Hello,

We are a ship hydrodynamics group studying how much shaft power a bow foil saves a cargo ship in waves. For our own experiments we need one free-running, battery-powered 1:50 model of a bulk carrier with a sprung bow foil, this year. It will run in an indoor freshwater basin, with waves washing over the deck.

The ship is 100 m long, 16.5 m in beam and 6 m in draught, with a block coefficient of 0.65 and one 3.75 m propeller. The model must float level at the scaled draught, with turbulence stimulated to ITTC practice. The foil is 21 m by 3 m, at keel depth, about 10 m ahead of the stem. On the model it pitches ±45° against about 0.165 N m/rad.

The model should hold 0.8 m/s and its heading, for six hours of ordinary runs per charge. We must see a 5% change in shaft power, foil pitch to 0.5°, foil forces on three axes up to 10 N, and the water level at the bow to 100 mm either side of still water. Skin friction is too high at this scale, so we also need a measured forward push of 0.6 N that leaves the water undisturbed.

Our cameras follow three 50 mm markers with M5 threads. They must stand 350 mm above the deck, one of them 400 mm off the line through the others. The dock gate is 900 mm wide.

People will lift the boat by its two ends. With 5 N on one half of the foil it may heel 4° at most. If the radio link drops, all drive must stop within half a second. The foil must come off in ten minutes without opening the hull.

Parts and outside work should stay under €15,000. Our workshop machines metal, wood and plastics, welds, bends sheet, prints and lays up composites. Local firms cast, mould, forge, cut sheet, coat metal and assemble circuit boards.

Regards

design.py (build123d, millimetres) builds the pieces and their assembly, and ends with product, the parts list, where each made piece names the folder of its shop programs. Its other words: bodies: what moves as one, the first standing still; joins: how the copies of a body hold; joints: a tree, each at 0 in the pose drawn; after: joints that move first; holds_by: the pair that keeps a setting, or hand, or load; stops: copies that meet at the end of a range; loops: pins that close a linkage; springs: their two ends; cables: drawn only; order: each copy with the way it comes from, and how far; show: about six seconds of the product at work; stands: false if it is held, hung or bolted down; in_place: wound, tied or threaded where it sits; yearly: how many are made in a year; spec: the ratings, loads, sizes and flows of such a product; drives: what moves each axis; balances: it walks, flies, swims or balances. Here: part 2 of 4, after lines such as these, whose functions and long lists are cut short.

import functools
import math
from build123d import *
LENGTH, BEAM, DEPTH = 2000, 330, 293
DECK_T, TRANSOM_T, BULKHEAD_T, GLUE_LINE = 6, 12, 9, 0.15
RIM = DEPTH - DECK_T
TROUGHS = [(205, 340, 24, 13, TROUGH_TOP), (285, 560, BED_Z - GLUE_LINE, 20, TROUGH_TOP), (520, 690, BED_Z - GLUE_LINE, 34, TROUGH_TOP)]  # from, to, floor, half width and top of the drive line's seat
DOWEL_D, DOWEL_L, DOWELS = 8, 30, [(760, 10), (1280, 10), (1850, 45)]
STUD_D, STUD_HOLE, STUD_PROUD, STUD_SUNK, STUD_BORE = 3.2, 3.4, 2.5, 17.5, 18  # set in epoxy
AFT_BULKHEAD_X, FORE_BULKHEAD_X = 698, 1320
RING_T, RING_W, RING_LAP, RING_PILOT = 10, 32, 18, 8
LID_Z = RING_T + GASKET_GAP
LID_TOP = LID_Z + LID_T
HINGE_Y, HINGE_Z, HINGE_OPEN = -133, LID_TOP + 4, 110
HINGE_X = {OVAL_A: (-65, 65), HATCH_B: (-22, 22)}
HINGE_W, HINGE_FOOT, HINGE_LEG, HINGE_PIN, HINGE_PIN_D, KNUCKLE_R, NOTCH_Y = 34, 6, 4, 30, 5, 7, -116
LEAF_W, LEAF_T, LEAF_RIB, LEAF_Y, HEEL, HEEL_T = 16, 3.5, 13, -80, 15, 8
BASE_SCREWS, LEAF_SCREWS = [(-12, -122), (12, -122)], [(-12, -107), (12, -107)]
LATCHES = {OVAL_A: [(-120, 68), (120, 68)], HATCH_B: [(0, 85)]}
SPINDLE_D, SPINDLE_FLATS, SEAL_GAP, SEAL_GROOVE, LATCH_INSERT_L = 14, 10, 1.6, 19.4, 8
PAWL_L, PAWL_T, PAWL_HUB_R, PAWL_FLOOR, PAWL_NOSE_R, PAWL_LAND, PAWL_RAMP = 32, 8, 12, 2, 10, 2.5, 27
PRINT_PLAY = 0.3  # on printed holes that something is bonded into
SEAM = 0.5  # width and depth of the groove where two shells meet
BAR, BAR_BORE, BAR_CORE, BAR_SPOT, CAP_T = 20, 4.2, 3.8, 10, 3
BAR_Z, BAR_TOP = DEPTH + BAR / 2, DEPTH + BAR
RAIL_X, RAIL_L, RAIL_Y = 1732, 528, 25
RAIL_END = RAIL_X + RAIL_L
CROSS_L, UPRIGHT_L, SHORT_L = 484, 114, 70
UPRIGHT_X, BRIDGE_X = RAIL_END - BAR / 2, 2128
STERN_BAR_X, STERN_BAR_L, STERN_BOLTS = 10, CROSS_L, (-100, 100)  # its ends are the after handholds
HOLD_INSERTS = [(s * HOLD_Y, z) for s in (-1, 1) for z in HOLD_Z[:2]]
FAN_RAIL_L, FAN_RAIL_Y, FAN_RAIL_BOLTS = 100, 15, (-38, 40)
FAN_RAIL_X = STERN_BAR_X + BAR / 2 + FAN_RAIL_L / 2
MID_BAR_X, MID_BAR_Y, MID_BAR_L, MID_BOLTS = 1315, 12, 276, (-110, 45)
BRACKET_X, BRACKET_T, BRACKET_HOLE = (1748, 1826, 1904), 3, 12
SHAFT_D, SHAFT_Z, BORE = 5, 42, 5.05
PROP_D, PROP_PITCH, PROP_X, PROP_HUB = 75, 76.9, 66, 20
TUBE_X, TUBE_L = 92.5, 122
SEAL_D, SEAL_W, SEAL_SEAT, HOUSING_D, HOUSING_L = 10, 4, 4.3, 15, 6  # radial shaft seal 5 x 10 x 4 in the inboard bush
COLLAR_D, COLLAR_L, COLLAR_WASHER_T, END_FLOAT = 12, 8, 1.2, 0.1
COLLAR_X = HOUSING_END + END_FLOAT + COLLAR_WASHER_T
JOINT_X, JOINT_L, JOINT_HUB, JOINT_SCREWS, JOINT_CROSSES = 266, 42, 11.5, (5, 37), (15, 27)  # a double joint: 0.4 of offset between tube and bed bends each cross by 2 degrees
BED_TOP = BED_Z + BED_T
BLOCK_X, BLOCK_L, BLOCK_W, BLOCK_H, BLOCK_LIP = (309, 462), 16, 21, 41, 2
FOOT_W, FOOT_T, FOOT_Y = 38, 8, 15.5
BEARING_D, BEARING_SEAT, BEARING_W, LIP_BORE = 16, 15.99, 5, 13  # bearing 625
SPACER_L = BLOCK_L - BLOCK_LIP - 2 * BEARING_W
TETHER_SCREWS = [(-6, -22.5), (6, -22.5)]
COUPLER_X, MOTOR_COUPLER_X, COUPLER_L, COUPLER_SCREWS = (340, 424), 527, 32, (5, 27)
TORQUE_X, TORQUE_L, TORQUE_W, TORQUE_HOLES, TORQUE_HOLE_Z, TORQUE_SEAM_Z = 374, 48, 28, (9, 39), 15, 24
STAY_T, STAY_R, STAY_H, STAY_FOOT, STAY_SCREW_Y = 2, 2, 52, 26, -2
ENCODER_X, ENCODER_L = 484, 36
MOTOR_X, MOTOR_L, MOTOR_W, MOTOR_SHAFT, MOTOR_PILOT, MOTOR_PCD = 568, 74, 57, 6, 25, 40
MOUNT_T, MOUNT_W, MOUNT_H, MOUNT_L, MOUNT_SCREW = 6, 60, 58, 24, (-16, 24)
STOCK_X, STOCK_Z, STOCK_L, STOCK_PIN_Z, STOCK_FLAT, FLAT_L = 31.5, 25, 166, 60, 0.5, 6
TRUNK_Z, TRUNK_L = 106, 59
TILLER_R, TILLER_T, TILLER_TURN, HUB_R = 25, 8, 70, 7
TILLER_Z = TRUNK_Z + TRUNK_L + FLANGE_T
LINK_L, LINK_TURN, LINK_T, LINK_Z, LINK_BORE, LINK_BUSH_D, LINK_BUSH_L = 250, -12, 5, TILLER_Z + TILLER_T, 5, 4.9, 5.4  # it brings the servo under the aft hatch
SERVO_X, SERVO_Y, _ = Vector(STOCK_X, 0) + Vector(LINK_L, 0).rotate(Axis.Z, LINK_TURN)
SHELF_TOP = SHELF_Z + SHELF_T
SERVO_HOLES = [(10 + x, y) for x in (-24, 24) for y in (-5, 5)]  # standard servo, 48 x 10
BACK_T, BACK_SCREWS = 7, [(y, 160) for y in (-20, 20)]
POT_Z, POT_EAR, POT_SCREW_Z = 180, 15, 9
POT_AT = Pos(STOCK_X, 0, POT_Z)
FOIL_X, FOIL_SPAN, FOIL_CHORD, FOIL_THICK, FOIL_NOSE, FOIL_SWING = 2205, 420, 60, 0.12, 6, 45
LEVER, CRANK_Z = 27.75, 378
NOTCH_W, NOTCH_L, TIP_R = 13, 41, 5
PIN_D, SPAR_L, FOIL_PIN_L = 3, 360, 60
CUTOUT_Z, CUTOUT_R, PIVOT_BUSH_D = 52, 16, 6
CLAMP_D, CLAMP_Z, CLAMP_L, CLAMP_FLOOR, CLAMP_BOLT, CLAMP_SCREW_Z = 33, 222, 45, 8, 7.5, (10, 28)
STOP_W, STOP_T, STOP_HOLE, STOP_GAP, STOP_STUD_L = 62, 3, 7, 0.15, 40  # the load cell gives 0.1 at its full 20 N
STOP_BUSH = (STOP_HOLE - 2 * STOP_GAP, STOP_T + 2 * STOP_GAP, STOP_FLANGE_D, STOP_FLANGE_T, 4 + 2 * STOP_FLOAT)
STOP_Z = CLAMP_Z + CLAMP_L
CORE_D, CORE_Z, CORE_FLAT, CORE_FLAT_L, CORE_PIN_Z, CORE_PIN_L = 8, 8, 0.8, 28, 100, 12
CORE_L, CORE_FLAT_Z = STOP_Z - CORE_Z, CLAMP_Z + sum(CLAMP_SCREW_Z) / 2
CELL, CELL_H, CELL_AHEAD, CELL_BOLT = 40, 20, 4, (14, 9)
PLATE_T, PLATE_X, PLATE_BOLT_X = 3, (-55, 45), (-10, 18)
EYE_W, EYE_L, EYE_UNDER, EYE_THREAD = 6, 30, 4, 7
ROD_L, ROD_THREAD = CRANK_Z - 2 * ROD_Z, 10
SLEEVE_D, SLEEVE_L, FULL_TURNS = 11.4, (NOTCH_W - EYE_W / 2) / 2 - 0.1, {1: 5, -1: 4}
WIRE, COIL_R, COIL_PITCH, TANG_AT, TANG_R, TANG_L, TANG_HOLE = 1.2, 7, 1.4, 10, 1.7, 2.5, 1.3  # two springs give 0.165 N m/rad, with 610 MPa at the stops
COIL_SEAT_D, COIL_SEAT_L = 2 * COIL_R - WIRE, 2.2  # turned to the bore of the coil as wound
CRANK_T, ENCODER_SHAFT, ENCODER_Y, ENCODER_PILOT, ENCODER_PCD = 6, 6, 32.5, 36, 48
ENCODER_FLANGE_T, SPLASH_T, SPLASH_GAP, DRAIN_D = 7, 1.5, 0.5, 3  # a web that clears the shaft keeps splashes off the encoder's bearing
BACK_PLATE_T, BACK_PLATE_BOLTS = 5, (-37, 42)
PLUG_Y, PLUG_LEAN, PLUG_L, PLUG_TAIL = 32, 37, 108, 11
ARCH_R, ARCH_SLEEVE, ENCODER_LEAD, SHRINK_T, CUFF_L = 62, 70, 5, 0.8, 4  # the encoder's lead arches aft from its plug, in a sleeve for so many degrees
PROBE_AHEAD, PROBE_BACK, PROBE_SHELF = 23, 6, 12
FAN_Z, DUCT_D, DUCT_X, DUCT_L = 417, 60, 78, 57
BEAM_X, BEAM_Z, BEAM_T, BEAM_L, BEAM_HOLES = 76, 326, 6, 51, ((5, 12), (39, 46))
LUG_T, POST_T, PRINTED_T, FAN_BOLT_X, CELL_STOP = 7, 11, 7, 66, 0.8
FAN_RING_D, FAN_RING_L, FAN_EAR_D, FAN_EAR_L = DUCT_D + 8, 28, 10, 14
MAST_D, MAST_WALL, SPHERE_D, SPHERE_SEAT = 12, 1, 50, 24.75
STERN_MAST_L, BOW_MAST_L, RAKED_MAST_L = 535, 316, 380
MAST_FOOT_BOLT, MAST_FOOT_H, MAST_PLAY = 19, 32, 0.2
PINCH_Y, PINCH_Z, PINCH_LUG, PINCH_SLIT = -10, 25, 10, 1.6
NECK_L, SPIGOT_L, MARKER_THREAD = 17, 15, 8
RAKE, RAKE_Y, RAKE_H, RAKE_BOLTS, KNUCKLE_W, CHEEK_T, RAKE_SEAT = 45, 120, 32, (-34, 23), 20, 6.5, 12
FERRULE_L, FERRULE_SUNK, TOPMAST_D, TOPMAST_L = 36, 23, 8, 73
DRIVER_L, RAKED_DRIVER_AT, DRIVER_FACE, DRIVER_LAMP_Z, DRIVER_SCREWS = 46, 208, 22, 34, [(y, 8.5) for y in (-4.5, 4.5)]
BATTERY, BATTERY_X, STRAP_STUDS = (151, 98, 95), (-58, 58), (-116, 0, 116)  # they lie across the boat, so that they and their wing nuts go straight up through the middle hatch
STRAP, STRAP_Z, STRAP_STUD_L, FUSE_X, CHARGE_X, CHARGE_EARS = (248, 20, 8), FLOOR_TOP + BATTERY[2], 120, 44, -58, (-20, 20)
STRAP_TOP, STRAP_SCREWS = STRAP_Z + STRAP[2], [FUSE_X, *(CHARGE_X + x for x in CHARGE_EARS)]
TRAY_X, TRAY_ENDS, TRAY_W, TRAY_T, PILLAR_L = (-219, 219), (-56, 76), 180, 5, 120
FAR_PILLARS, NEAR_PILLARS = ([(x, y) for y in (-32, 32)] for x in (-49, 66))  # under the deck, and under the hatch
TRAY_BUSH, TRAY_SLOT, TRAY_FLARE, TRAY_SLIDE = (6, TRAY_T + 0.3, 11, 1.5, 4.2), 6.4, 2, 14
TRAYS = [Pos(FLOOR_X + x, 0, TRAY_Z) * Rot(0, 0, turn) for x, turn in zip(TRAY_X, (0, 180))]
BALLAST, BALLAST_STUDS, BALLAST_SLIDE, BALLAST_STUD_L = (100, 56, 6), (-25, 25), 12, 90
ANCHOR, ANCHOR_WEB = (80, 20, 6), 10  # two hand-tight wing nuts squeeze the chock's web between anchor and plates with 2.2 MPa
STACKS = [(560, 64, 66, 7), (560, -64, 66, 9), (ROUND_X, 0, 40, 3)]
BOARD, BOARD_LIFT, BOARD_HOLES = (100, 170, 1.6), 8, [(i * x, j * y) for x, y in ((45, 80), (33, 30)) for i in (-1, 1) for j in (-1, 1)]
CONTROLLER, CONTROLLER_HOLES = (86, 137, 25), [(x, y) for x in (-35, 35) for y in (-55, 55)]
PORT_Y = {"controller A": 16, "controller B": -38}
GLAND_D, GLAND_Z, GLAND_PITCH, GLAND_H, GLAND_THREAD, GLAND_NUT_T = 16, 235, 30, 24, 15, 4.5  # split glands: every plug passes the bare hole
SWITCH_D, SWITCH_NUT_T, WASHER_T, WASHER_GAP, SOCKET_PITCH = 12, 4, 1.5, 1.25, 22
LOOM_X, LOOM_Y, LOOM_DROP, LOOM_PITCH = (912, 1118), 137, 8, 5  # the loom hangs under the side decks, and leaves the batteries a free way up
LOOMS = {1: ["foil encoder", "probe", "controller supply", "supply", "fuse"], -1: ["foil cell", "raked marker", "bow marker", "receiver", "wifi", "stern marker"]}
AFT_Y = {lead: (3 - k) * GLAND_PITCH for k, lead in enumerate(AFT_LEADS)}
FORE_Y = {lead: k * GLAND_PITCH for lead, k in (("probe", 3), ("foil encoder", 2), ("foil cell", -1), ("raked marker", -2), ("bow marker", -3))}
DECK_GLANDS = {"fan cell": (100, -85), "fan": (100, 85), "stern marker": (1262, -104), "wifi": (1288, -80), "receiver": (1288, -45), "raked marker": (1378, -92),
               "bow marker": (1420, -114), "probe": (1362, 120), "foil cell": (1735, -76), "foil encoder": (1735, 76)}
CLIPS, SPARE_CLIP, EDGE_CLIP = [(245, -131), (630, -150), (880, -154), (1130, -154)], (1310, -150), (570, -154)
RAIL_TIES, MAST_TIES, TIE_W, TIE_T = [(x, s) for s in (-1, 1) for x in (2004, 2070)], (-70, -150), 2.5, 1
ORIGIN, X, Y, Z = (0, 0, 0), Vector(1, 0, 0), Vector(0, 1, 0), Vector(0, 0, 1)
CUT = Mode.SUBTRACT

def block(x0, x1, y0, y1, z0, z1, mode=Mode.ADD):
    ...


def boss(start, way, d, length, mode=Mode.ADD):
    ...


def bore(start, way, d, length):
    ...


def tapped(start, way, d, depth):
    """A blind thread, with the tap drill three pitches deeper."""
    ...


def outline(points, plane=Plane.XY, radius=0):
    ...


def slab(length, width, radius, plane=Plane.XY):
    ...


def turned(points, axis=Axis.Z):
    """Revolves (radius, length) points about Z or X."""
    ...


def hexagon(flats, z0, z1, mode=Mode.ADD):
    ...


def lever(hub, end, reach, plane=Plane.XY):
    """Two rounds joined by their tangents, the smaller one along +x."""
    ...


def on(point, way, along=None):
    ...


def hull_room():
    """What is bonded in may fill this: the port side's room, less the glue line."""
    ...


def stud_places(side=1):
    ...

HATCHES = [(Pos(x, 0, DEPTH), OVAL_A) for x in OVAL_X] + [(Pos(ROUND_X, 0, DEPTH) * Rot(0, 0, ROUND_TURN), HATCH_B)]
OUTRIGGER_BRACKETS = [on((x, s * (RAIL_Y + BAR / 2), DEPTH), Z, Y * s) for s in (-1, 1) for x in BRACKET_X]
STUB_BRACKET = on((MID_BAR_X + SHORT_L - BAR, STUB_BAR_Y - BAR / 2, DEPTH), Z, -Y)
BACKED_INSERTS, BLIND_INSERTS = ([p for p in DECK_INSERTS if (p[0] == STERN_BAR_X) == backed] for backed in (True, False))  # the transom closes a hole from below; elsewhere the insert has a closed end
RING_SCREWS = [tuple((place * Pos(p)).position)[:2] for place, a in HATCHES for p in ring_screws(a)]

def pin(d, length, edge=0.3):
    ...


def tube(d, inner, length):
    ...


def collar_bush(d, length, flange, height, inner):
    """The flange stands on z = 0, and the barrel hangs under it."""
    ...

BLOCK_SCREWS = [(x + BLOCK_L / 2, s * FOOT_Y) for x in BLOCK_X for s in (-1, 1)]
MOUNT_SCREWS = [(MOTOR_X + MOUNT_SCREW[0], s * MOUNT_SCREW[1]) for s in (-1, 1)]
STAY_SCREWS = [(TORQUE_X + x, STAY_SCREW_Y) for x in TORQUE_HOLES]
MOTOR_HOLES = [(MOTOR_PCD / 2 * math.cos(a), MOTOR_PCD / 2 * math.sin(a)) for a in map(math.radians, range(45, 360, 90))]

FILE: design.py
def make_strut_core():
    """Its top butts on the stop plate and the set screws bear on its flat, which sets the foil's depth and heading; a cross pin clocks the fairing"""
    flat = CORE_FLAT_Z - CORE_Z
    with BuildPart() as core:
        add(pin(CORE_D, CORE_L, 0.5))
        block(CORE_D / 2 - CORE_FLAT, CORE_D, -CORE_D, CORE_D, flat - CORE_FLAT_L / 2, flat + CORE_FLAT_L / 2, CUT)
        bore((0, -CORE_D, CORE_PIN_Z - CORE_Z), Y, 2.05, 2 * CORE_D)
    return core.part


PIVOT_BUSH_L, PIVOT_BORE, PIVOT_FIT = 2 * NOTCH_W - 0.4, PIN_D + 0.1, PIVOT_BUSH_D + 0.05
PIVOT_BUSH = [(PIVOT_FIT / 2 - 0.3, PIVOT_BUSH_L), (PIVOT_FIT / 2, PIVOT_BUSH_L - 0.3), (PIVOT_FIT / 2, 0)]


def make_pivot_bush():
    with BuildPart() as bush:
        turned([*PIVOT_BUSH, (0, 0), (0, PIVOT_BUSH_L)])
        Hole(PIVOT_BORE / 2)
    return bush.part


CLAMP_BOLTS = [(i * CLAMP_BOLT, j * CLAMP_BOLT) for i in (-1, 1) for j in (-1, 1)]
CELL_BOLTS = [(CELL_AHEAD + i * CELL_BOLT[0], j * CELL_BOLT[1]) for i in (-1, 1) for j in (-1, 1)]
PLATE_BOLTS = [(x, s * RAIL_Y) for s in (-1, 1) for x in PLATE_BOLT_X]


def make_strut_clamp():
    with BuildPart() as clamp:
        add(pin(CLAMP_D, CLAMP_L, 1))
        Hole((CORE_D + 0.05) / 2)
        for x, y in CLAMP_BOLTS:
            bore((x, y, 0), Z, 3.4, CLAMP_L)
            bore((x, y, 0), Z, 6.5, CLAMP_L - CLAMP_FLOOR)
        for z in CLAMP_SCREW_Z:
            bore((0, 0, z), X, 4, CLAMP_D)
    return clamp.part


def make_cell_plate():
    with BuildPart() as plate:
        with BuildSketch():
            with Locations((sum(PLATE_X) / 2, 0)):
                RectangleRounded(PLATE_X[1] - PLATE_X[0], 2 * RAIL_Y + BAR, 4)
            with Locations((-LEVER + 3.5, 0)):
                SlotOverall(16, 7, mode=CUT)
            for d, spots in ((3.4, CELL_BOLTS), (4.5, PLATE_BOLTS)):
                with Locations(*spots):
                    Circle(d / 2, mode=CUT)
        extrude(amount=PLATE_T)
    return plate.part


def make_stop_plate():
    """Goes with the strut. Its reamed holes stand clear of four bushes all round, above and below; at 1.5 times the cell's range they take push, pull, tilt and twist"""
    with BuildPart() as plate:
        extrude(slab(CELL, STOP_W, 4, Plane((CELL_AHEAD, 0, 0))), STOP_T)
        for d, spots in ((3.4, CLAMP_BOLTS), (STOP_HOLE, PLATE_BOLTS)):
            with Locations(*spots):
                Hole(d / 2)
    return plate.part


def make_stop_bush():
    """It floats on its stud, is centred in the stop plate on strips of film as thick as the gap, and is then locked between two nuts"""
    return collar_bush(*STOP_BUSH)


def make_pitch_rod():
    return pin(PIN_D, ROD_L)


def make_rod_end():
    with BuildPart() as eye:
        block(-EYE_W / 2, EYE_W / 2, -EYE_W / 2, EYE_W / 2, -EYE_UNDER, EYE_L - EYE_UNDER)
        bore((0, -EYE_W / 2, 0), Y, PIN_D + 0.1, EYE_W)
        bore((0, -EYE_W / 2, TANG_AT), Y, TANG_HOLE, EYE_W)
        tapped((0, 0, EYE_L - EYE_UNDER), -Z, 3, EYE_THREAD + 1)
    return eye.part


SLEEVE = [(SLEEVE_D / 2, SLEEVE_L), (SLEEVE_D / 2, COIL_SEAT_L + (COIL_SEAT_D - SLEEVE_D) / 2), (COIL_SEAT_D / 2, COIL_SEAT_L), (COIL_SEAT_D / 2, 0)]


def make_spring_sleeve():
    """One goes into each end of a coil. Its seat centres the end turn and turns with it on the pin, so that the leg cannot swivel on its tang; the turns between close freely over its waist"""
    with BuildPart() as sleeve:
        turned([*SLEEVE, (0, 0), (0, SLEEVE_L)])
        Hole(PIVOT_BORE / 2)
    return sleeve.part


def spring_turns(sense):
    """Degrees of coil between two legs whose tips lie a quarter turn apart."""
    return (-sense * 90 - 2 * math.degrees(math.acos(COIL_R / TANG_AT))) % 360 + 360 * FULL_TURNS[sense]


def spring_path(sense):
    """Tang, leg, coil, leg, tang about z: the first tang stands at +x and points down, the other at -y and points up."""
    sweep, lead = spring_turns(sense), math.degrees(math.acos(COIL_R / TANG_AT))
    height = COIL_PITCH * sweep / 360
    coil = Edge.make_helix(COIL_PITCH, height, COIL_R, (0, 0, -height / 2), lefthand=sense < 0).rotate(Axis.Z, sense * lead)
    leg, ends = math.sqrt(TANG_AT ** 2 - COIL_R ** 2), []
    for root, slope, aside in ((coil @ 0, -(coil % 0), -Z), (coil @ 1, coil % 1, Z)):
        way = Vector(slope.X, slope.Y).normalized()
        level = root + (slope + way) / 2
        knee = level + way * (leg - TANG_R - 1)
        heel = knee + (way + aside) * TANG_R
        ends.append([Edge.make_tangent_arc(root, slope, level), Edge.make_line(level, knee), Edge.make_tangent_arc(knee, way, heel), Edge.make_line(heel, heel + aside * TANG_L)])
    return coil, ends


def torsion_spring(sense):
    coil, ends = spring_path(sense)
    with BuildPart() as spring:
        for path in (coil, Wire(ends[0]), Wire(ends[1])):
            with BuildSketch(Plane(path @ 0, z_dir=path % 0)):
                Circle(WIRE / 2)
            sweep(path=path, is_frenet=path is coil)
    return spring.part


def make_bottom_spring():
    return torsion_spring(1)


def make_top_spring():
    """Wound the other way, so that one spring closes as the other opens."""
    return torsion_spring(-1)


def make_crank():
    with BuildPart() as crank:
        extrude(lever(HUB_R, 4, LEVER), CRANK_T)
        Hole(ENCODER_SHAFT / 2)
        bore((LEVER, 0, 0), Z, PIN_D + 0.05, CRANK_T)
        bore((LEVER - TANG_AT, 0, 0), Z, TANG_HOLE, CRANK_T)
        bore((0, 0, CRANK_T / 2), -X, 3, HUB_R)
    return crank.part


CLIP_GROOVE, CLIP_T = 2.3, 0.6  # E-clip DIN 6799
CLIP_Z = CRANK_T + NOTCH_W + EYE_W / 2 + 0.15
CRANK_PIN_L = CLIP_Z + 2.35


def make_crank_pin():
    """With its clip off, the crank slides back along the encoder's shaft and frees the rod and the top spring"""
    with BuildPart() as part:
        add(pin(PIN_D, CRANK_PIN_L))
        bore((0, 0, CLIP_Z), Z, 2 * PIN_D, CLIP_T + 0.05)
        boss((0, 0, CLIP_Z), Z, CLIP_GROOVE, CLIP_T + 0.05)
    return part.part


ENCODER_HOLES = [(ENCODER_PCD / 2 * math.cos(a), ENCODER_PCD / 2 * math.sin(a)) for a in map(math.radians, (0, 120, 240))]
BACK_FACE = UPRIGHT_X - BAR / 2 - FOIL_X


def make_encoder_mount():
    """About the crank's axis; the plate closes the gap between the uprights. The rod's push passes the load cell by, and is worked out from the encoder's angle."""
    plate = BACK_FACE - BACK_PLATE_T
    with BuildPart() as mount:
        block(plate, BACK_FACE, -RAIL_Y - BAR / 2, RAIL_Y + BAR / 2, BACK_PLATE_BOLTS[0] - 6, BAR_TOP + UPRIGHT_L - CRANK_Z)
        with BuildSketch(Plane.XZ.offset(-ENCODER_Y)):
            Circle(30)
            Rectangle(plate + 1, 60, align=(Align.MIN, Align.CENTER))
        extrude(amount=ENCODER_FLANGE_T)
        bore((0, ENCODER_Y, 0), -Y, ENCODER_PILOT + 0.3, ENCODER_FLANGE_T - SPLASH_T)
        bore((0, ENCODER_Y, 0), -Y, ENCODER_SHAFT + 2 * SPLASH_GAP, ENCODER_FLANGE_T)
        bore((0, ENCODER_Y, (DRAIN_D - ENCODER_PILOT) / 2), -Y, DRAIN_D, ENCODER_FLANGE_T)
        for x, z in ENCODER_HOLES:
            bore((x, ENCODER_Y, z), -Y, 3.4, ENCODER_FLANGE_T)
        for s in (-1, 1):
            for z in BACK_PLATE_BOLTS:
                bore((plate, s * RAIL_Y, z), X, 4.5, BACK_PLATE_T)
    return mount.part


def make_probe_bracket():
    with BuildPart() as bracket:
        block(0, PROBE_BACK, -38, 38, 0, BAR)
        with BuildSketch():
            with Locations((PROBE_AHEAD, 0)):
                Circle(18)
            Rectangle(PROBE_AHEAD, 36, align=(Align.MIN, Align.CENTER))
        extrude(amount=PROBE_SHELF)
        bore((PROBE_AHEAD, 0, 0), Z, 18.4, PROBE_SHELF)  # sensor barrel M18 x 1
        for s in (-1, 1):
            bore((0, s * RAIL_Y, BAR / 2), X, 5.5, PROBE_BACK)
    return bracket.part


# ======== Fan mounting, in the hull's coordinates ========
def make_fan_foot():
    """Its post stands just clear of the load cell, as the stop against overload"""
    x = BEAM_X + BEAM_T
    with BuildPart() as foot:
        extrude(slab(58, 2 * FAN_RAIL_Y + BAR, 4, Plane((FAN_RAIL_X + 4, 0, BAR_TOP))), PRINTED_T)
        pad = BEAM_Z + BEAM_HOLES[0][1] + 4
        extrude(outline([(x, BAR_TOP), (x + POST_T, BAR_TOP), (x + POST_T, BEAM_Z + BEAM_L), (x + CELL_STOP, BEAM_Z + BEAM_L), (x + CELL_STOP, pad + 2), (x, pad)], Plane.XZ), 8, both=True)
        for z in BEAM_HOLES[0]:
            bore((x, 0, BEAM_Z + z), X, 3.4, POST_T)
        for s in (-1, 1):
            bore((FAN_BOLT_X, s * FAN_RAIL_Y, BAR_TOP), Z, 4.5, PRINTED_T)
    return foot.part


def make_fan_holder():
    x = BEAM_X - LUG_T
    with BuildPart() as holder:
        boss((x, 0, FAN_Z), X, FAN_RING_D, FAN_RING_L)
        for s in (-1, 1):
            boss((x, s * FAN_RING_D / 2, FAN_Z), X, FAN_EAR_D, FAN_EAR_L)
        block(x, BEAM_X, -7, 7, BEAM_Z + BEAM_HOLES[1][0] - 4, FAN_Z - DUCT_D / 2)
        bore((x, 0, FAN_Z), X, DUCT_D - 3, FAN_RING_L)
        bore((DUCT_X, 0, FAN_Z), X, DUCT_D + PRINT_PLAY, FAN_RING_L)
        for z in BEAM_HOLES[1]:
            bore((x, 0, BEAM_Z + z), X, 3.4, LUG_T)
    return holder.part


def make_stern_mast():
    return tube(MAST_D, MAST_D - 2 * MAST_WALL, STERN_MAST_L)


def make_bow_mast():
    return tube(MAST_D, MAST_D - 2 * MAST_WALL, BOW_MAST_L)


def make_raked_mast():
    return tube(MAST_D, MAST_D - 2 * MAST_WALL, RAKED_MAST_L)


def make_mast_foot():
    """The mast stands on the foot's floor; a screw through the lugs draws the slit shut on it."""
    with BuildPart() as foot:
        extrude(slab(BAR, 2 * MAST_FOOT_BOLT + 12, 4), PRINTED_T)
        extrude(slab(BAR, 26, 5), MAST_FOOT_H)
        edge, low = PINCH_Y - PINCH_LUG / 2, PINCH_Z - PINCH_LUG / 2
        extrude(outline([(0, MAST_FOOT_H), (edge, MAST_FOOT_H), (edge, low), (PINCH_Y + 2, low + edge - PINCH_Y - 2), (0, low + edge - PINCH_Y - 2)], Plane.YZ), BAR / 2, both=True)
        bore((0, 0, PRINTED_T), Z, MAST_D + MAST_PLAY, MAST_FOOT_H)
        block(-PINCH_SLIT / 2, PINCH_SLIT / 2, edge, 0, PRINTED_T + 2, MAST_FOOT_H, CUT)
        bore((-BAR / 2, PINCH_Y, PINCH_Z), X, 3.4, BAR)
        with GridLocations(0, 2 * MAST_FOOT_BOLT, 1, 2):
            Hole(4.5 / 2)
    return foot.part


def marker_end(d, z):
    """A shoulder of that diameter at z, and the sphere's M5 thread with its relief."""
    return [(d / 2, z), (1.9, z), (1.9, z + 1.6), (2.5, z + 1.6), (2.5, z + MARKER_THREAD - 0.6), (1.9, z + MARKER_THREAD), (0, z + MARKER_THREAD)]


MARKER_STUD = [(0, -SPIGOT_L), (4.4, -SPIGOT_L), (4.9, 0.5 - SPIGOT_L), (4.9, 0), (MAST_D / 2, 0), (MAST_D / 2, 3), (3.5, 5.5), *marker_end(7, NECK_L)]
TOPMAST = [(0, 0), (TOPMAST_D / 2 - 0.5, 0), (TOPMAST_D / 2, 0.5), *marker_end(TOPMAST_D, TOPMAST_L)]
FERRULE = [(6.05, 0), (8, 0), (9, 1), (9, FERRULE_L - 6), (6, FERRULE_L), (4.05, FERRULE_L), (4.05, FERRULE_SUNK), (6.05, FERRULE_SUNK)]


def make_marker_stud():
    with BuildPart() as stud:
        turned(MARKER_STUD)
    return stud.part


def make_topmast():
    with BuildPart() as top:
        turned(TOPMAST)
    return top.part


def make_ferrule():
    with BuildPart() as ferrule:
        turned(FERRULE)
    return ferrule.part


def make_driver_case():
    with BuildPart() as case:
        extrude(slab(16, 22, 2, Plane((DRIVER_FACE - 8, 0, 0))), DRIVER_L)
        boss((0, 0, 0), Z, 17, DRIVER_L)
        Hole((MAST_D + PRINT_PLAY) / 2)
        block(10.85, 19.15, -8.15, 8.15, 0, DRIVER_L - 6, CUT)
        bore((15, 0, 0), Z, 4, DRIVER_L)
        for d, spots in ((3.4, DRIVER_SCREWS), (3.2, [(0, DRIVER_LAMP_Z)])):
            for y, z in spots:
                bore((DRIVER_FACE, y, z), -X, d, 3)
    return case.part


def make_rake_bracket():
    """About the pivot's foot on the bar; the bolt squeezes the knuckle between the cheeks."""
    half = KNUCKLE_W / 2 + CHEEK_T
    with BuildPart() as bracket:
        block(-half, half, -44, 30, 0, PRINTED_T)
        for s in (-1, 1):
            with BuildSketch(Plane.YZ.offset(s * KNUCKLE_W / 2)):
                Polygon((-44, 0), (30, 0), (30, PRINTED_T), (12, RAKE_H + 14), (-26, RAKE_H + 14), (-44, PRINTED_T), align=None)
            extrude(amount=CHEEK_T, dir=X * s)
        bore((-half, 0, RAKE_H), X, 5.5, 2 * half)
        for y in RAKE_BOLTS:
            bore((0, y, 0), Z, 4.5, PRINTED_T)
    return bracket.part


def make_rake_knuckle():
    with BuildPart() as knuckle:
        extrude(lever(22, 10, 26, Plane((-KNUCKLE_W / 2, 0, 0), Z, X)), KNUCKLE_W)
        block(-KNUCKLE_W / 2, KNUCKLE_W / 2, -10, 10, 0, 42)
        bore((0, 0, RAKE_SEAT), Z, MAST_D + PRINT_PLAY, 40)
        bore((-KNUCKLE_W / 2, 0, 0), X, 5.5, KNUCKLE_W)
    return knuckle.part


# ======== Battery strap, trays, ballast and board ========
def make_battery_strap():
    with BuildPart() as strap:
        block(-STRAP[0] / 2, STRAP[0] / 2, -STRAP[1] / 2, STRAP[1] / 2, 0, STRAP[2])
        for x in STRAP_STUDS:
            bore((x, 0, 0), Z, 4.5, STRAP[2])
        for x in STRAP_SCREWS:
            bore((x, 0, 0), Z, 3, STRAP[2])
    return strap.part


def make_battery_frame():
    with BuildPart() as surround:
        extrude(slab(STRAP[0], BATTERY[0] + 24, 6), DECK_T)
        for x in BATTERY_X:
            extrude(slab(BATTERY[1] + 0.6, BATTERY[0] + 0.6, 2, Plane((x, 0, 0))), DECK_T, mode=CUT)
        with Locations(*[(x, 0) for x in STRAP_STUDS]):
            Hole(5 / 2)
    return surround.part


def make_tray():
    """Its far end slides under the flanges of two bushes, and two screws under the hatch hold it; it comes out with the board or the controller on it."""
    far, near = TRAY_ENDS
    with BuildPart() as tray:
        with BuildSketch():
            with Locations(((far + near) / 2, 0)):
                RectangleRounded(near - far, TRAY_W, 6)
            for x, y in FAR_PILLARS:
                with Locations((far, y)):
                    SlotCenterToCenter(2 * (x - far) + 1, TRAY_SLOT, mode=CUT)
                    RegularPolygon(TRAY_SLOT / 2 + TRAY_FLARE, 4, mode=CUT)
        extrude(amount=TRAY_T)
        with Locations(*BOARD_HOLES, *CONTROLLER_HOLES):
            Hole(3.4 / 2)
        with Locations(*NEAR_PILLARS):
            Hole(4.5 / 2)
    return tray.part


def make_tray_bush():
    return collar_bush(*TRAY_BUSH)


def make_ballast_plate():
    """Moved from stack to stack it sets the trim, and slid across in its slots the heel."""
    with BuildPart() as plate:
        with BuildSketch():
            RectangleRounded(*BALLAST[:2], 6)
            with Locations(*[(x, 0) for x in BALLAST_STUDS]):
                SlotCenterToCenter(2 * BALLAST_SLIDE, 6.6, rotation=90, mode=CUT)
        extrude(amount=BALLAST[2])
    return plate.part


def chock(x, y, top, low, high):
    """In the hull's coordinates: a level seat for a stack, from y = low to high, bonded to the bottom. The studs' anchor is first bonded into a pocket under the seat."""
    with BuildPart() as seat:
        block(x - BALLAST[0] / 2, x + BALLAST[0] / 2, low, high, 0, top)
        add(hull_room(), mode=Mode.INTERSECT)
        if not y:
            mirror(about=Plane.XZ)
        for stud in BALLAST_STUDS:
            bore((x + stud, y, top), -Z, 6.6, ANCHOR_WEB)
        along, across = ((size + 2 * PRINT_PLAY) / 2 for size in ANCHOR[:2])
        block(x - along, x + along, y - across, y + across, 0, top - ANCHOR_WEB, CUT)
        chamfer([e for e in seat.edges(Select.LAST) if e.geom_type != GeomType.LINE], 1)
    return seat.part


def make_ballast_anchor():
    """The studs are screwed into it and locked with epoxy; the wing nuts' pull closes through it, and loads no bond."""
    with BuildPart() as anchor:
        block(-ANCHOR[0] / 2, ANCHOR[0] / 2, -ANCHOR[1] / 2, ANCHOR[1] / 2, 0, ANCHOR[2])
        with Locations(*[(x, 0) for x in BALLAST_STUDS]):
            Hole(6 / 2)
    return anchor.part


def make_port_chock():
    return chock(*STACKS[0][:3], TROUGHS[-1][3] + 4, STACKS[0][1] + BALLAST[1] / 2 - 4)


def make_starboard_chock():
    with BuildPart() as seat:
        add(mirror(make_port_chock(), Plane.XZ, mode=Mode.PRIVATE))
    return seat.part


def make_fore_chock():
    return chock(*STACKS[2][:3], 0, BALLAST[1] / 2 + BALLAST_SLIDE)


def make_interface_board():
    with BuildPart() as board:
        block(-BOARD[0] / 2, BOARD[0] / 2, -BOARD[1] / 2, BOARD[1] / 2, 0, BOARD[2])
        with Locations(*BOARD_HOLES):
            Hole(3.2 / 2)
    return board.part


# ======== Standard parts ========
def cap_screw(d, length):
    with BuildPart() as screw:
        head = {3: 5.5, 4: 7, 5: 8.5}[d] / 2
        turned([(0, -length), (0.38 * d, -length), (d / 2, 0.12 * d - length), (d / 2, 0), (head, 0), (head, 0.9 * d), (head - 0.1 * d, d), (0, d)])
        hexagon({3: 2.5, 4: 3, 5: 4}[d], 0.45 * d, d, CUT)
    return screw.part


def button_screw(d, length):
    with BuildPart() as screw:
        turned([(0, -length), (0.38 * d, -length), (d / 2, 0.12 * d - length), (d / 2, 0), (0.95 * d, 0), (0.95 * d, 0.08 * d), (0.75 * d, 0.35 * d), (0.42 * d, 0.55 * d), (0, 0.55 * d)])
        hexagon({3: 2, 4: 2.5, 5: 3}[d], 0.22 * d, d, CUT)
    return screw.part


def countersunk_screw(d, length, head, point=0.12):
    with BuildPart() as screw:
        turned([(0, -length), (max(d / 2 - point * d, 0.1), -length), (d / 2, point * d - length), (d / 2, (d - head) / 2), (head / 2, 0), (0, 0)])
        hexagon(0.62 * d, -0.4 * d, 0, CUT)
    return screw.part


def tapping_screw(length):
    with BuildPart() as screw:
        turned([(0, -length), (0.3, -length), (1.45, 2.3 - length), (1.45, 0), (2.75, 0), (2.75, 1.4), (1.8, 2.4), (0, 2.4)])
        for turn in (0, 90):
            with Locations((0, 0, 2.4)):
                Box(3, 0.7, 2.4, rotation=(0, 0, turn), mode=CUT)
    return screw.part


def set_screw(d, length):
    with BuildPart() as screw:
        turned([(0, -length), (0.38 * d, -length), (d / 2, 0.12 * d - length), (d / 2, 0), (0, 0)])
        hexagon(d / 2, -d / 2, 0, CUT)
    return screw.part


def threaded_rod(d, length):
    with BuildPart() as rod:
        boss((0, 0, 0), -Z, d, length)
    return rod.part


def nut(d, flats, height):
    with BuildPart() as part:
        hexagon(flats, 0, height)
        Hole(d / 2)
    return part.part


def lock_nut():
    """M5, with its nylon ring."""
    with BuildPart() as part:
        hexagon(8, 0, 4.7)
        turned([(0, 4.7), (3.75, 4.7), (3.2, 6.2), (0, 6.2)])
        Hole(5 / 2)
    return part.part


def wing_nut(d):
    with BuildPart() as part:
        turned([(0.5 * d, 0), (d, 0), (0.8 * d, 1.3 * d), (0.5 * d, 1.3 * d)])
        wing = [(0.75, 0.47), (1.95, 1.3), (2.5, 2.3), (1.7, 2.6), (0.75, 1.3)]
        for s in (-1, 1):
            extrude(outline([(s * x * d, z * d) for x, z in wing], Plane.XZ), 0.2 * d, both=True)
    return part.part


def make_lip_seal():
    """Open toward the water, which lies at -z; its lip is drawn into the shaft."""
    r, lip = SEAL_D / 2 + 0.04, SHAFT_D / 2 - 0.15
    with BuildPart() as seal:
        turned([(r, 0), (r, SEAL_W), (2.9, SEAL_W), (2.9, 2), (lip, 1.3), (lip, 0.9), (2.8, 0.4), (3.5, 0.4), (3.5, 3), (4.2, 3), (4.2, 0)])
    return seal.part


def o_ring(inner, cord):
    with BuildPart() as ring:
        Torus((inner + cord) / 2, cord / 2)
    return ring.part


def e_clip(groove, d, mouth, thick):
    """Open toward +x."""
    with BuildPart() as clip:
        add(tube(d, groove, thick))
        extrude(outline([(0, -mouth / 2), (groove / 2, -mouth / 2), (d / 2, -0.9 * mouth), (d / 2, 0.9 * mouth), (groove / 2, mouth / 2), (0, mouth / 2)]), thick, dir=Z, mode=CUT)
    return clip.part


def hex_spacer(d, flats, length, stud):
    """Tapped at the top; a stud below, or tapped right through."""
    with BuildPart() as spacer:
        hexagon(flats, 0, length)
        if stud:
            boss((0, 0, 0), -Z, d, stud)
        bore((0, 0, length), -Z, d, min(length, 10))
    return spacer.part


def make_insert(d, length, blind=0):
    """M4, tapped right through or that deep."""
    with BuildPart() as insert:
        boss((0, 0, 0), -Z, d, length)
        bore((0, 0, 0), -Z, 4, blind or length)
    return insert.part


def make_slot_nut():
    """Under the bar's face at z = 0, along x."""
    side = [(2.95, -0.4), (2.95, -1.8), (5, -1.8), (5, -3.4), (3, -5.4)]
    with BuildPart() as part:
        extrude(outline(side + [(-y, z) for y, z in side[::-1]], Plane.YZ), 5, both=True)
        Hole(4 / 2)
    return part.part


def make_corner_bracket():
    with BuildPart() as bracket:
        extrude(outline([(0, 0), (BAR, 0), (BAR, BRACKET_T), (BRACKET_T, BAR), (0, BAR)], Plane.XZ), 8.5, both=True)
        block(BRACKET_T, BAR, -6.5, 6.5, BRACKET_T, BAR, CUT)
        bore((BRACKET_HOLE, 0, 0), Z, 4.5, BRACKET_T)
        bore((0, 0, BAR / 2), X, 4.5, BRACKET_T)
    return bracket.part


def make_end_cap():
    with BuildPart() as cap:
        extrude(slab(BAR, BAR, 1.5), CAP_T)
        boss((0, 0, 0), -Z, BAR_BORE + 0.09, 6)
    return cap.part


def make_gland():
    r = GLAND_D / 2
    with BuildPart() as gland:
        turned([(0, -GLAND_THREAD), (r, -GLAND_THREAD), (r, 0), (12.5, 0), (12.5, 3), (9.5, 4), (9.5, 8), (10.5, 8), (10.5, GLAND_H - 5), (7.5, GLAND_H), (0, GLAND_H)])
        hexagon(21, 8, 17)
        Hole(6.5 / 2)
    return gland.part


def make_main_switch():
    with BuildPart() as switch:
        turned([(0, -22), (5.5, -22), (5.5, -15), (6, -15), (6, 0), (9, 0), (9, 4), (6, 8), (3, 22), (0, 23)])
        for s in (-1, 1):
            block(s * 2, s * 3, -2.4, 2.4, -28, -22)
    return switch.part


def make_cable_clip():
    with BuildPart() as clip:
        extrude(slab(16, 16, 2), 1.2)
        block(-5, 5, -4, 4, 0, 8)
        bore((-5, 0, 4.5), X, 4.1, 10)
        block(-5, 5, -1, 1, 4.5, 8, CUT)
    return clip.part


def make_edge_clip():
    with BuildPart() as clip:
        block(-9, 9, -9.5, 4, 0, 12)
        block(-9, 9, -11, -8.5, -10, 12)
        bore((-9, 0, 4.5), X, 4.1, 18)
    return clip.part


def make_loom_clip():
    """Its base at z = 0, and its loop below."""
    with BuildPart() as clip:
        extrude(slab(20, 20, 2), -1.5)
        extrude(slab(3 * LOOM_PITCH + 4, 2 * LOOM_DROP, 2, Plane((0, 0, -LOOM_DROP), Y, X)), 4, both=True)
        extrude(slab(3 * LOOM_PITCH + 1, 2 * LOOM_DROP - 4, 1, Plane((0, 0, -LOOM_DROP), Y, X)), 4, both=True, mode=CUT)
    return clip.part


def make_lead_sleeve():
    """Bent about z, from +x on; its cuff is shrunk onto the plug's tail."""
    with BuildPart() as sleeve:
        boss((ARCH_R, -CUFF_L, 0), Y, PLUG_TAIL + 2 * SHRINK_T, CUFF_L + SHRINK_T)
        bore((ARCH_R, -CUFF_L, 0), Y, PLUG_TAIL, CUFF_L)
        for d, mode in ((ENCODER_LEAD + 2 * SHRINK_T, Mode.ADD), (ENCODER_LEAD + 0.2, CUT)):
            with BuildSketch(Plane.XZ):
                with Locations((ARCH_R, 0)):
                    Circle(d / 2)
            revolve(axis=Axis.Z, revolution_arc=ARCH_SLEEVE, mode=mode)
    return sleeve.part


def cable_tie(inside, head):
    """A band along z, drawn tight round that outline, with its head and cut tail pointing along x from there."""
    with BuildPart() as tie:
        extrude(offset(inside, TIE_T, mode=Mode.PRIVATE), TIE_W / 2, both=True)
        with Locations(head):
            Box(4, 4.5, 4.5, align=(Align.MIN, Align.CENTER, Align.CENTER))
            Box(9, TIE_T, TIE_W, align=(Align.MIN, Align.CENTER, Align.CENTER))
        extrude(inside, TIE_W, both=True, mode=CUT)
    return tie.part


def make_rail_tie():
    """Round a bar and the lead that lies in its top slot."""
    return cable_tie(slab(BAR + 0.1, BAR + 0.1, 1), (BAR / 2 + 0.5, BAR / 2 - 3))


def make_mast_tie():
    """Round a mast and the lead beside it."""
    return cable_tie(lever(MAST_D / 2 + 0.05, 2.1, 8.5), (11, 0))


# ======== Bought units ========
def blade(rows, pitch, turn):
    """Lofts a blade about x through (radius, chord, thickness) rows; a negative pitch is left-handed."""
    sections = []
    for r, chord, thick in rows:
        angle = math.atan(pitch / (2 * math.pi * r))
        with BuildSketch(Plane((0, 0, r), (math.sin(angle), -math.cos(angle), 0), Z)) as sketch:
            with BuildLine():
                for s in (-1, 1):
                    ThreePointArc((s * chord / 2, 0), (0, s * thick / 2), (-s * chord / 2, 0))
            make_face()
        sections.append(sketch.sketch.rotate(Axis.X, turn))
    loft(sections)


def make_propeller():
    """Left-handed, so that its drag tightens it on its thread."""
    half = PROP_HUB / 2
    with BuildPart() as propeller:
        turned([(0, -half), (3, -half), (5.5, 1.5 - half), (7, 4 - half), (7, half), (0, half)], Axis.X)
        for turn in range(45, 360, 90):
            blade([(4, 9, 3), (10, 16, 2.8), (17, 22, 2.3), (24, 25, 1.8), (30, 23, 1.4), (34.5, 16, 1), (PROP_D / 2, 4, 0.6)], -PROP_PITCH, turn)
        bore((half, 0, 0), -X, SHAFT_D, 14)
    return propeller.part

def make_universal_joint():
    """Two hubs, two ring crosses and the short link between them."""
    rings = [p for x in JOINT_CROSSES for p in ((4.5, x - 2), (7, x - 1.7), (7, x + 1.7), (4.5, x + 2))]
    with BuildPart() as joint:
        turned([(0, 0), (6.5, 0), (6.5, JOINT_HUB), (4.5, JOINT_HUB + 1), *rings, (4.5, JOINT_L - JOINT_HUB - 1), (6.5, JOINT_L - JOINT_HUB), (6.5, JOINT_L), (0, JOINT_L)], Axis.X)
        bore((0, 0, 0), X, SHAFT_D, JOINT_HUB)
        bore((JOINT_L, 0, 0), -X, SHAFT_D, JOINT_HUB)
        for x in JOINT_SCREWS:
            bore((x, 0, 0), Z, 3, 8)
    return joint.part


def beam_coupler(front_bore):
    with BuildPart() as coupler:
        slits = [p for x in (10, 13.5, 17, 20.5) for p in ((12.5, x), (7, x), (7, x + 1), (12.5, x + 1))]
        turned([(0, 0), (12.5, 0), *slits, (12.5, COUPLER_L), (0, COUPLER_L)], Axis.X)
        bore((0, 0, 0), X, SHAFT_D, COUPLER_L / 2)
        bore((COUPLER_L, 0, 0), -X, front_bore, COUPLER_L / 2)
        for x in COUPLER_SCREWS:
            bore((x, 0, 0), Z, 4, 13)
    return coupler.part


def make_transducer_body():
    with BuildPart() as body:
        extrude(slab(TORQUE_W, 62, 2, Plane((0, 0, 15), Y, X)), TORQUE_L)
        for s in (-1, 1):  # the seams of its case
            face = s * TORQUE_W / 2, s * (TORQUE_W / 2 - SEAM)
            block(0, TORQUE_L, *face, TORQUE_SEAM_Z - SEAM / 2, TORQUE_SEAM_Z + SEAM / 2, CUT)
            block((TORQUE_L - SEAM) / 2, (TORQUE_L + SEAM) / 2, *face, 0, 46, CUT)
        boss((TORQUE_L / 2, 0, 46), Z, 10, 8)
        bore((0, 0, 0), X, SHAFT_D + 0.1, TORQUE_L)
        bore((4, 0, 0), X, 12.1, TORQUE_L - 8)
        for x in TORQUE_HOLES:
            bore((x, TORQUE_W / 2, TORQUE_HOLE_Z), -Y, 3, 8)
    return body.part


def make_transducer_shaft():
    with BuildPart() as shaft:
        boss((-16, 0, 0), X, SHAFT_D, TORQUE_L + 32)
        boss((4.05, 0, 0), X, 12, TORQUE_L - 8.1)
    return shaft.part


def make_shaft_encoder_body():
    """With the spring tether that is screwed to the bearing block."""
    tether = BLOCK_X[1] + BLOCK_L - ENCODER_X
    with BuildPart() as body:
        boss((0, 0, 0), X, 38, ENCODER_L)
        boss((tether + 1, 0, 0), X, 20, -tether - 1)
        block(tether, tether + 1, -11, 11, -26.5, 11)
        boss((ENCODER_L - 9, 0, 18), Z, 8, 6)
        bore((tether, 0, 0), X, 10.1, ENCODER_L - tether)
        bore((4, 0, 0), X, 24.1, 6)
        for y, z in TETHER_SCREWS:
            bore((tether, y, z), X, 3.4, 1)
    return body.part


def make_shaft_encoder_rotor():
    with BuildPart() as rotor:
        turned([(2.5, 0), (5, 0), (5, 4.05), (12, 4.05), (12, 9.95), (5, 9.95), (5, ENCODER_L + 0.5), (6.5, ENCODER_L + 0.5), (6.5, ENCODER_L + 6), (2.5, ENCODER_L + 6)], Axis.X)
        bore((ENCODER_L + 3.2, 0, 0), Z, 3, 7)
    return rotor.part


def make_motor_stator():
    with BuildPart() as motor:
        extrude(slab(MOTOR_W, MOTOR_W, 7, Plane.YZ), MOTOR_L)
        boss((0, 0, 0), -X, MOTOR_PILOT - 0.04, 2)
        boss((MOTOR_L - 12, 0, MOTOR_W / 2), Z, 11, 5)
        bore((-2, 0, 0), X, MOTOR_SHAFT + 0.1, 58)
        bore((10, 0, 0), X, 28.6, 36)
        for y, z in MOTOR_HOLES:
            bore((0, y, z), X, 4, 8)
    return motor.part


def make_motor_rotor():
    with BuildPart() as rotor:
        boss((-23, 0, 0), X, MOTOR_SHAFT, 78)
        boss((10.05, 0, 0), X, 28, 35.9)
    return rotor.part


def make_servo_case():
    """About the output shaft, with the lugs' underside at z = 0; its eyelets are drawn as part of the lugs"""
    with BuildPart() as case:
        extrude(slab(40, 20, 1.5, Plane((10, 0, -27))), 36)
        extrude(slab(54.5, 19, 1.5, Plane((10, 0, 0))), 2.5)
        bore((0, 0, 0), Z, 6.06, 9)
        bore((0, 0, 2), Z, 12.1, 3)
        for x, y in SERVO_HOLES:
            bore((x, y, 0), Z, 3.2, 2.5)
    return case.part


HORN_TOP, HORN_T = LINK_Z - SHELF_TOP, 3.6


def make_servo_horn():
    with BuildPart() as horn:
        extrude(lever(6, 4, TILLER_R, Plane.XY.offset(HORN_TOP - HORN_T)), HORN_T)
        boss((0, 0, 0.5), Z, 6, HORN_TOP - 0.5)
        boss((0, 0, 2.05), Z, 12, 2.9)
        bore((TILLER_R, 0, 0), Z, 3, HORN_TOP)
    return horn.part


def make_pot_body():
    """One lug keeps it from turning."""
    with BuildPart() as body:
        extrude(lever(8, 4, POT_EAR, Plane(ORIGIN, -Y, Z)), 2)
        boss((0, 0, 0), Z, 22, 6)
        Hole(11.1 / 2)
        bore((0, 0, 2), Z, 16.1, 2)
        bore((0, -POT_EAR, 0), Z, 3.2, 2)
    return body.part


def make_pot_rotor():
    with BuildPart() as rotor:
        turned([(2.5, 0), (5.5, 0), (5.5, 2.05), (8, 2.05), (8, 3.95), (5.5, 3.95), (5.5, 6.5), (6.5, 6.5), (6.5, 12), (2.5, 12)])
        bore((0, 0, POT_SCREW_Z), X, 3, 7)
    return rotor.part


def make_foil_cell():
    with BuildPart() as cell:
        extrude(slab(CELL, CELL, 3, Plane((CELL_AHEAD, 0, 2))), CELL_H - 2)
        boss((0, 0, 0), Z, 28, 2)
        for x, y in CLAMP_BOLTS:
            bore((x, y, 0), Z, 3, 7)
        for x, y in CELL_BOLTS:
            bore((x, y, CELL_H), -Z, 3, 7)
    return cell.part


def make_foil_encoder_body():
    """58 mm flange at y = 0, with its M23 plug."""
    way = Z.rotate(Axis.Y, -PLUG_LEAN)
    with BuildPart() as body:
        boss((0, 0, 0), Y, 58, 60)
        chamfer(body.edges().filter_by(GeomType.CIRCLE).sort_by(Axis.Y)[-1], 4)
        boss((0, 0, 0), -Y, ENCODER_PILOT, 5)
        for d, reach in ((22, 44), (24, 62), (20, 86), (14, 96), (PLUG_TAIL, PLUG_L)):
            boss(Y * PLUG_Y + way * 20, way, d, reach - 20)
        bore((0, -5, 0), Y, ENCODER_SHAFT + 0.06, 30)
        bore((0, 12, 0), Y, 30.1, 3)
        for x, z in ENCODER_HOLES:
            bore((x, 0, z), Y, 3, 8)
    return body.part


def make_foil_encoder_shaft():
    with BuildPart() as shaft:
        boss((0, 24, 0), -Y, ENCODER_SHAFT, 24 + ENCODER_Y - NOTCH_W)
        boss((0, 12.05, 0), Y, 30, 2.9)
    return shaft.part


PROBE_UNDER, PROBE_TOP = 12, 60


def make_wave_probe():
    with BuildPart() as probe:
        turned([(0, -PROBE_UNDER), (9, -PROBE_UNDER), (9, 34), (6, 36), (6, 39), (7.5, 39), (7.5, 42), (7, 42.5), (7.5, 43), (7.5, 46), (6, 46), (6, 47.5), (7.5, 47.5), (7.5, PROBE_TOP - 2), (5, PROBE_TOP), (0, PROBE_TOP)])  # with its M12 plug
    return probe.part


def make_fan_duct():
    r = DUCT_D / 2
    with BuildPart() as duct:
        turned([(r - 2, 0), (r, 0), (r, DUCT_L - 7), (r + 3.5, DUCT_L - 1), (r + 2.5, DUCT_L), (r - 2, DUCT_L - 5)], Axis.X)
        turned([(0, -16), (8, -14), (13, -4), (13, 30), (0, 30)], Axis.X)
        with Locations(*[Rot(turn, 0, 0) * Pos(16, 0, 20.5) for turn in range(45, 360, 90)]):
            Box(22, 1.5, 17)
        bore((30, 0, 0), -X, 3.06, 32)
        bore((22, 0, 0), -X, 16.6, 18)
    return duct.part


def make_fan_rotor():
    with BuildPart() as rotor:
        turned([(0, -41), (1.5, -41), (1.5, -35.95), (8, -35.95), (8, -18.05), (1.5, -18.05), (1.5, -9), (11, -9), (11, 6), (8, 12), (3, 16), (0, 17)], Axis.X)
        for turn in range(0, 360, 72):
            blade([(8, 12, 1.6), (17, 14, 1.3), (26, 14, 0.9)], 70, turn)
    return rotor.part


def make_fan_cell():
    with BuildPart() as cell:
        block(0, BEAM_T, -6, 6, 0, BEAM_L)
        extrude(slab(4, 15, 1.9, Plane((BEAM_T / 2, -6, BEAM_L / 2), X, -Y)), 12, dir=Y, mode=CUT)
        for z in sum(BEAM_HOLES, ()):
            bore((0, 0, z), X, 3, BEAM_T)
    return cell.part


def make_marker():
    with BuildPart() as marker:
        Sphere(SPHERE_D / 2)
        with Locations((0, 0, -SEAM / 2)):
            add(tube(SPHERE_D + 1, SPHERE_D - 2 * SEAM, SEAM), mode=CUT)
        split(bisect_by=Plane.XY.offset(-SPHERE_SEAT))
        bore((0, 0, -SPHERE_SEAT), Z, 5, MARKER_THREAD + 2)
    return marker.part


def make_marker_driver():
    with BuildPart() as driver:
        block(11, 19, -8, 8, 0, DRIVER_L - 6)
        for y, z in DRIVER_SCREWS:
            bore((19, y, z), -X, 3, 5)
    return driver.part


def make_status_lamp():
    with BuildPart() as lamp:
        turned([(0, 0), (1.5, 0), (1.5, 3.6), (1.1, 4.5), (0, 5)])
    return lamp.part


def make_battery():
    with BuildPart() as battery:
        extrude(slab(*BATTERY[:2], 3), BATTERY[2])
        for s in (-1, 1):
            block(-68, -58, s * 29, s * 35.4, BATTERY[2], BATTERY[2] + 5)  # tabs 6.3
    return battery.part


def make_fuse_holder():
    with BuildPart() as holder:
        block(-6, 6, -7, 7, 0, 3)
        block(5, 33, -7, 7, 0, 22)
        Hole(3.4 / 2)
    return holder.part


def make_charge_socket():
    with BuildPart() as socket_box:
        extrude(slab(CHARGE_EARS[1] - CHARGE_EARS[0] + 8, 18, 3), 3)
        extrude(slab(30, 18, 2), 24)
        extrude(slab(16, 8.4, 2, Plane.XY.offset(16)), 8, mode=CUT)  # XT60 plug
        with Locations(*[(x, 0) for x in CHARGE_EARS]):
            Hole(3.4 / 2)
    return socket_box.part


def make_controller():
    with BuildPart() as controller:
        extrude(slab(*CONTROLLER[:2], 8), CONTROLLER[2])
        chamfer(controller.edges().group_by(Axis.Z)[-1], 3)
        for y in PORT_Y.values():
            block(-CONTROLLER[0] / 2 - 1, 0, y - 26, y + 26, 7, 17)  # 34-way socket
        for x, y in CONTROLLER_HOLES:
            bore((x, y, 0), Z, 3, 7)
    return controller.part


def make_fan_controller():
    with BuildPart() as controller:
        extrude(slab(26, 48, 2), 10)
    return controller.part


def make_wifi_unit():
    with BuildPart() as unit:
        turned([(0, 0), (54, 0), (58, 3), (60, 25), (58, 28), (20, 35), (0, 39)])
    return unit.part


def make_receiver_box():
    with BuildPart() as box:
        extrude(slab(85, 50, 6), 24)
        fillet(box.edges().group_by(Axis.Z)[-1], 3)
    return box.part


# ======== Where each copy stands ========
def radial(x, r):
    """On the drive line, for a set screw whose top is r above the axis."""
    return Pos(x, 0, SHAFT_Z + r)


def on_shaft(x, way=X):
    return on((x, 0, SHAFT_Z), way, Z)


HINGES = [place * Pos(h, 0) for place, a in HATCHES for h in HINGE_X[a]]
LATCH_AT = [place * Pos(p) for place, a in HATCHES for p in LATCHES[a]]
RAIL_BRACKETS = [on((x - BAR / 2, s * RAIL_Y, BAR_TOP), Z, -X) for x in (UPRIGHT_X, BRIDGE_X) for s in (-1, 1)]
BRACKETS = [*OUTRIGGER_BRACKETS, STUB_BRACKET, *RAIL_BRACKETS]
MAST_FEET = [Pos(STERN_BAR_X, 0, BAR_TOP), Pos(BRIDGE_X, 0, BAR_TOP + BAR)]
MAST_TOPS = [foot * Pos(0, 0, PRINTED_T + length) for foot, length in zip(MAST_FEET, (STERN_MAST_L, BOW_MAST_L))]
RAKE_FOOT = Pos(MID_BAR_X, RAKE_Y, BAR_TOP)
RAKED = RAKE_FOOT * Pos(0, 0, RAKE_H) * Rot(-RAKE, 0, 0)
RAKED_TOP = RAKED * Pos(0, 0, RAKE_SEAT + RAKED_MAST_L)
DRIVERS = [top * Pos(0, 0, -DRIVER_L) * Rot(0, 0, 225) for top in MAST_TOPS] + [RAKED * Pos(0, 0, RAKED_DRIVER_AT)]
GLANDS = ([Pos(*p, DEPTH) for p in DECK_GLANDS.values()] + [on((AFT_BULKHEAD_X, y, GLAND_Z), -X, Z) for y in AFT_Y.values()]
          + [on((FORE_BULKHEAD_X + BULKHEAD_T, y, GLAND_Z), X, Z) for y in FORE_Y.values()])
BOARD_AT = TRAYS[0] * Pos(0, 0, TRAY_T + BOARD_LIFT)
SERVO_AT = Pos(SERVO_X, SERVO_Y, SHELF_TOP)
TILLER_AT, HORN_AT = (place * Rot(0, 0, TILLER_TURN) for place in (Pos(STOCK_X, 0, TILLER_Z), SERVO_AT))
LINK_PINS = [place * Pos(TILLER_R, 0, LINK_Z - place.position.Z) for place in (TILLER_AT, HORN_AT)]
ROD_X, FAN_X, BAR_FACE = FOIL_X - LEVER, DUCT_X + 40, RAIL_END + BAR
CELL_Z = STOP_Z + STOP_T
ENCODER_AT = Pos(FOIL_X, ENCODER_Y, CRANK_Z)
ARCH = ENCODER_AT * Pos(0, PLUG_Y) * Rot(0, -PLUG_LEAN, 0) * on((-ARCH_R, 0, PLUG_L), -Y, X)
ESC_AT = SERVO_AT * Pos(10, -32) * Rot(0, 0, 90)
BEARINGS = [on_shaft(x + BLOCK_LIP + k * (BEARING_W + SPACER_L)) for x in BLOCK_X for k in (0, 1)]
UNDER = Rot(180, 0, 0)

AT = {
    "Dowel": [on((x, -DOWEL_L / 2, z), Y) for x, z in DOWELS],
    "Trip stud": [place * Pos(0, 0, -STUD_SUNK) for side in (1, -1) for place in stud_places(side)],
    "Blind insert": [Pos(x, y, DEPTH) for x, y in BLIND_INSERTS],
    "Transom insert": [on((0, y, z), -X) for y, z in HOLD_INSERTS],
    "Insert": [Pos(x, y, DEPTH) for x, y in BACKED_INSERTS],
    "Gland": [g * Pos(0, 0, WASHER_GAP) for g in GLANDS],
    "Gland seal": GLANDS,
    "Gland nut": [g * Pos(0, 0, -GLAND_NUT_T - (DECK_T if k < len(DECK_GLANDS) else BULKHEAD_T)) for k, g in enumerate(GLANDS)],
    "Cable clip": [Pos(*p, DEPTH) for p in (*CLIPS, SPARE_CLIP)],
    "Loom clip": [Pos(x, s * LOOM_Y, RIM) for s in LOOMS for x in LOOM_X],
    "Rail tie": [on((x, s * RAIL_Y, BAR_Z), X * s, Z) for x, s in RAIL_TIES],
    "Mast tie": [DRIVERS[1] * Pos(0, 0, z) for z in MAST_TIES],
    "Oval ring": [place for place, a in HATCHES[:2]],
    "Oval gasket": [place * Pos(0, 0, RING_T) for place, a in HATCHES[:2]],
    "Oval lid": [place * Pos(0, 0, LID_Z) for place, a in HATCHES[:2]],
    "Ring screw": [Pos(x, y, RIM) * UNDER for x, y in RING_SCREWS],
    "Hinge base": HINGES,
    "Hinge leaf": HINGES,
    "Hinge pin": [h * on((-HINGE_PIN / 2, HINGE_Y, HINGE_Z), X) for h in HINGES],
    "Base screw": [h * Pos(x, y, RING_T + HINGE_FOOT) for h in HINGES for x, y in BASE_SCREWS],
    "Leaf screw": [h * Pos(x, y, LID_TOP + LEAF_T) for h in HINGES for x, y in LEAF_SCREWS],
    "Latch handle": LATCH_AT,
    "Latch pawl": LATCH_AT,
    "Latch seal": [p * Pos(0, 0, LID_TOP + SEAL_GAP / 2) for p in LATCH_AT],
    "Latch insert": [p * Pos(0, 0, PAWL_FLOOR) * UNDER for p in LATCH_AT],
    "Latch screw, thread lock": [p * Pos(0, 0, -PAWL_T) * UNDER for p in LATCH_AT],
    "Tube bush": [on_shaft(TUBE_X, -X), on((STOCK_X, 0, TRUNK_Z), -Z), Pos(STOCK_X, 0, TRUNK_Z + TRUNK_L)],
    "Bearing block": [Pos(x, 0, SHAFT_Z) for x in BLOCK_X],
    "Bearing outer ring": BEARINGS,
    "Bearing inner ring": BEARINGS,
    "Bearing spacer": [on_shaft(x + BLOCK_LIP + BEARING_W) for x in BLOCK_X],
    "Coupler": [Pos(x, 0, SHAFT_Z) for x in COUPLER_X],
    "Coupler screw": [radial(x + s, SHAFT_D / 2 + 8) for x in COUPLER_X for s in COUPLER_SCREWS] + [radial(MOTOR_COUPLER_X + s, d / 2 + 8) for s, d in zip(COUPLER_SCREWS, (SHAFT_D, MOTOR_SHAFT))],
    "Set screw": [radial(x, SHAFT_D / 2 + 4) for x in (COLLAR_X + COLLAR_L / 2, *(JOINT_X + s for s in JOINT_SCREWS), ENCODER_X + ENCODER_L + 3.2)]
                 + [TILLER_AT * on((0, STOCK_FLAT - SHAFT_D / 2 - 4, TILLER_T / 2), -Y), POT_AT * on((SHAFT_D / 2 + 4, 0, POT_SCREW_Z), X), on((FOIL_X + ENCODER_SHAFT / 2 + 4, NOTCH_W + CRANK_T / 2, CRANK_Z), X)],
    "Bed screw": [Pos(x, y, BED_TOP + FOOT_T) for x, y in BLOCK_SCREWS + MOUNT_SCREWS],
    "Stay screw": [Pos(x, y, BED_TOP + STAY_T) for x, y in STAY_SCREWS] + [on((TORQUE_X + x, TORQUE_W / 2 + STAY_T, SHAFT_Z + TORQUE_HOLE_Z), Y) for x in TORQUE_HOLES]
                  + [on((BLOCK_X[1] + BLOCK_L + 1, y, SHAFT_Z + z), X) for y, z in TETHER_SCREWS],
    "Motor screw": [on((MOTOR_X - MOUNT_T, y, SHAFT_Z + z), -X) for y, z in MOTOR_HOLES],
    "Transom screw": [on((TRANSOM_T + BACK_T, y, z), X) for y, z in BACK_SCREWS],
    "Servo screw": [SERVO_AT * Pos(x, y, 2.5) for x, y in SERVO_HOLES] + [POT_AT * Pos(0, -POT_EAR, 2)],
    "Link bush": LINK_PINS,
    "Link screw, thread lock": [p * Pos(0, 0, LINK_BUSH_L) for p in LINK_PINS],
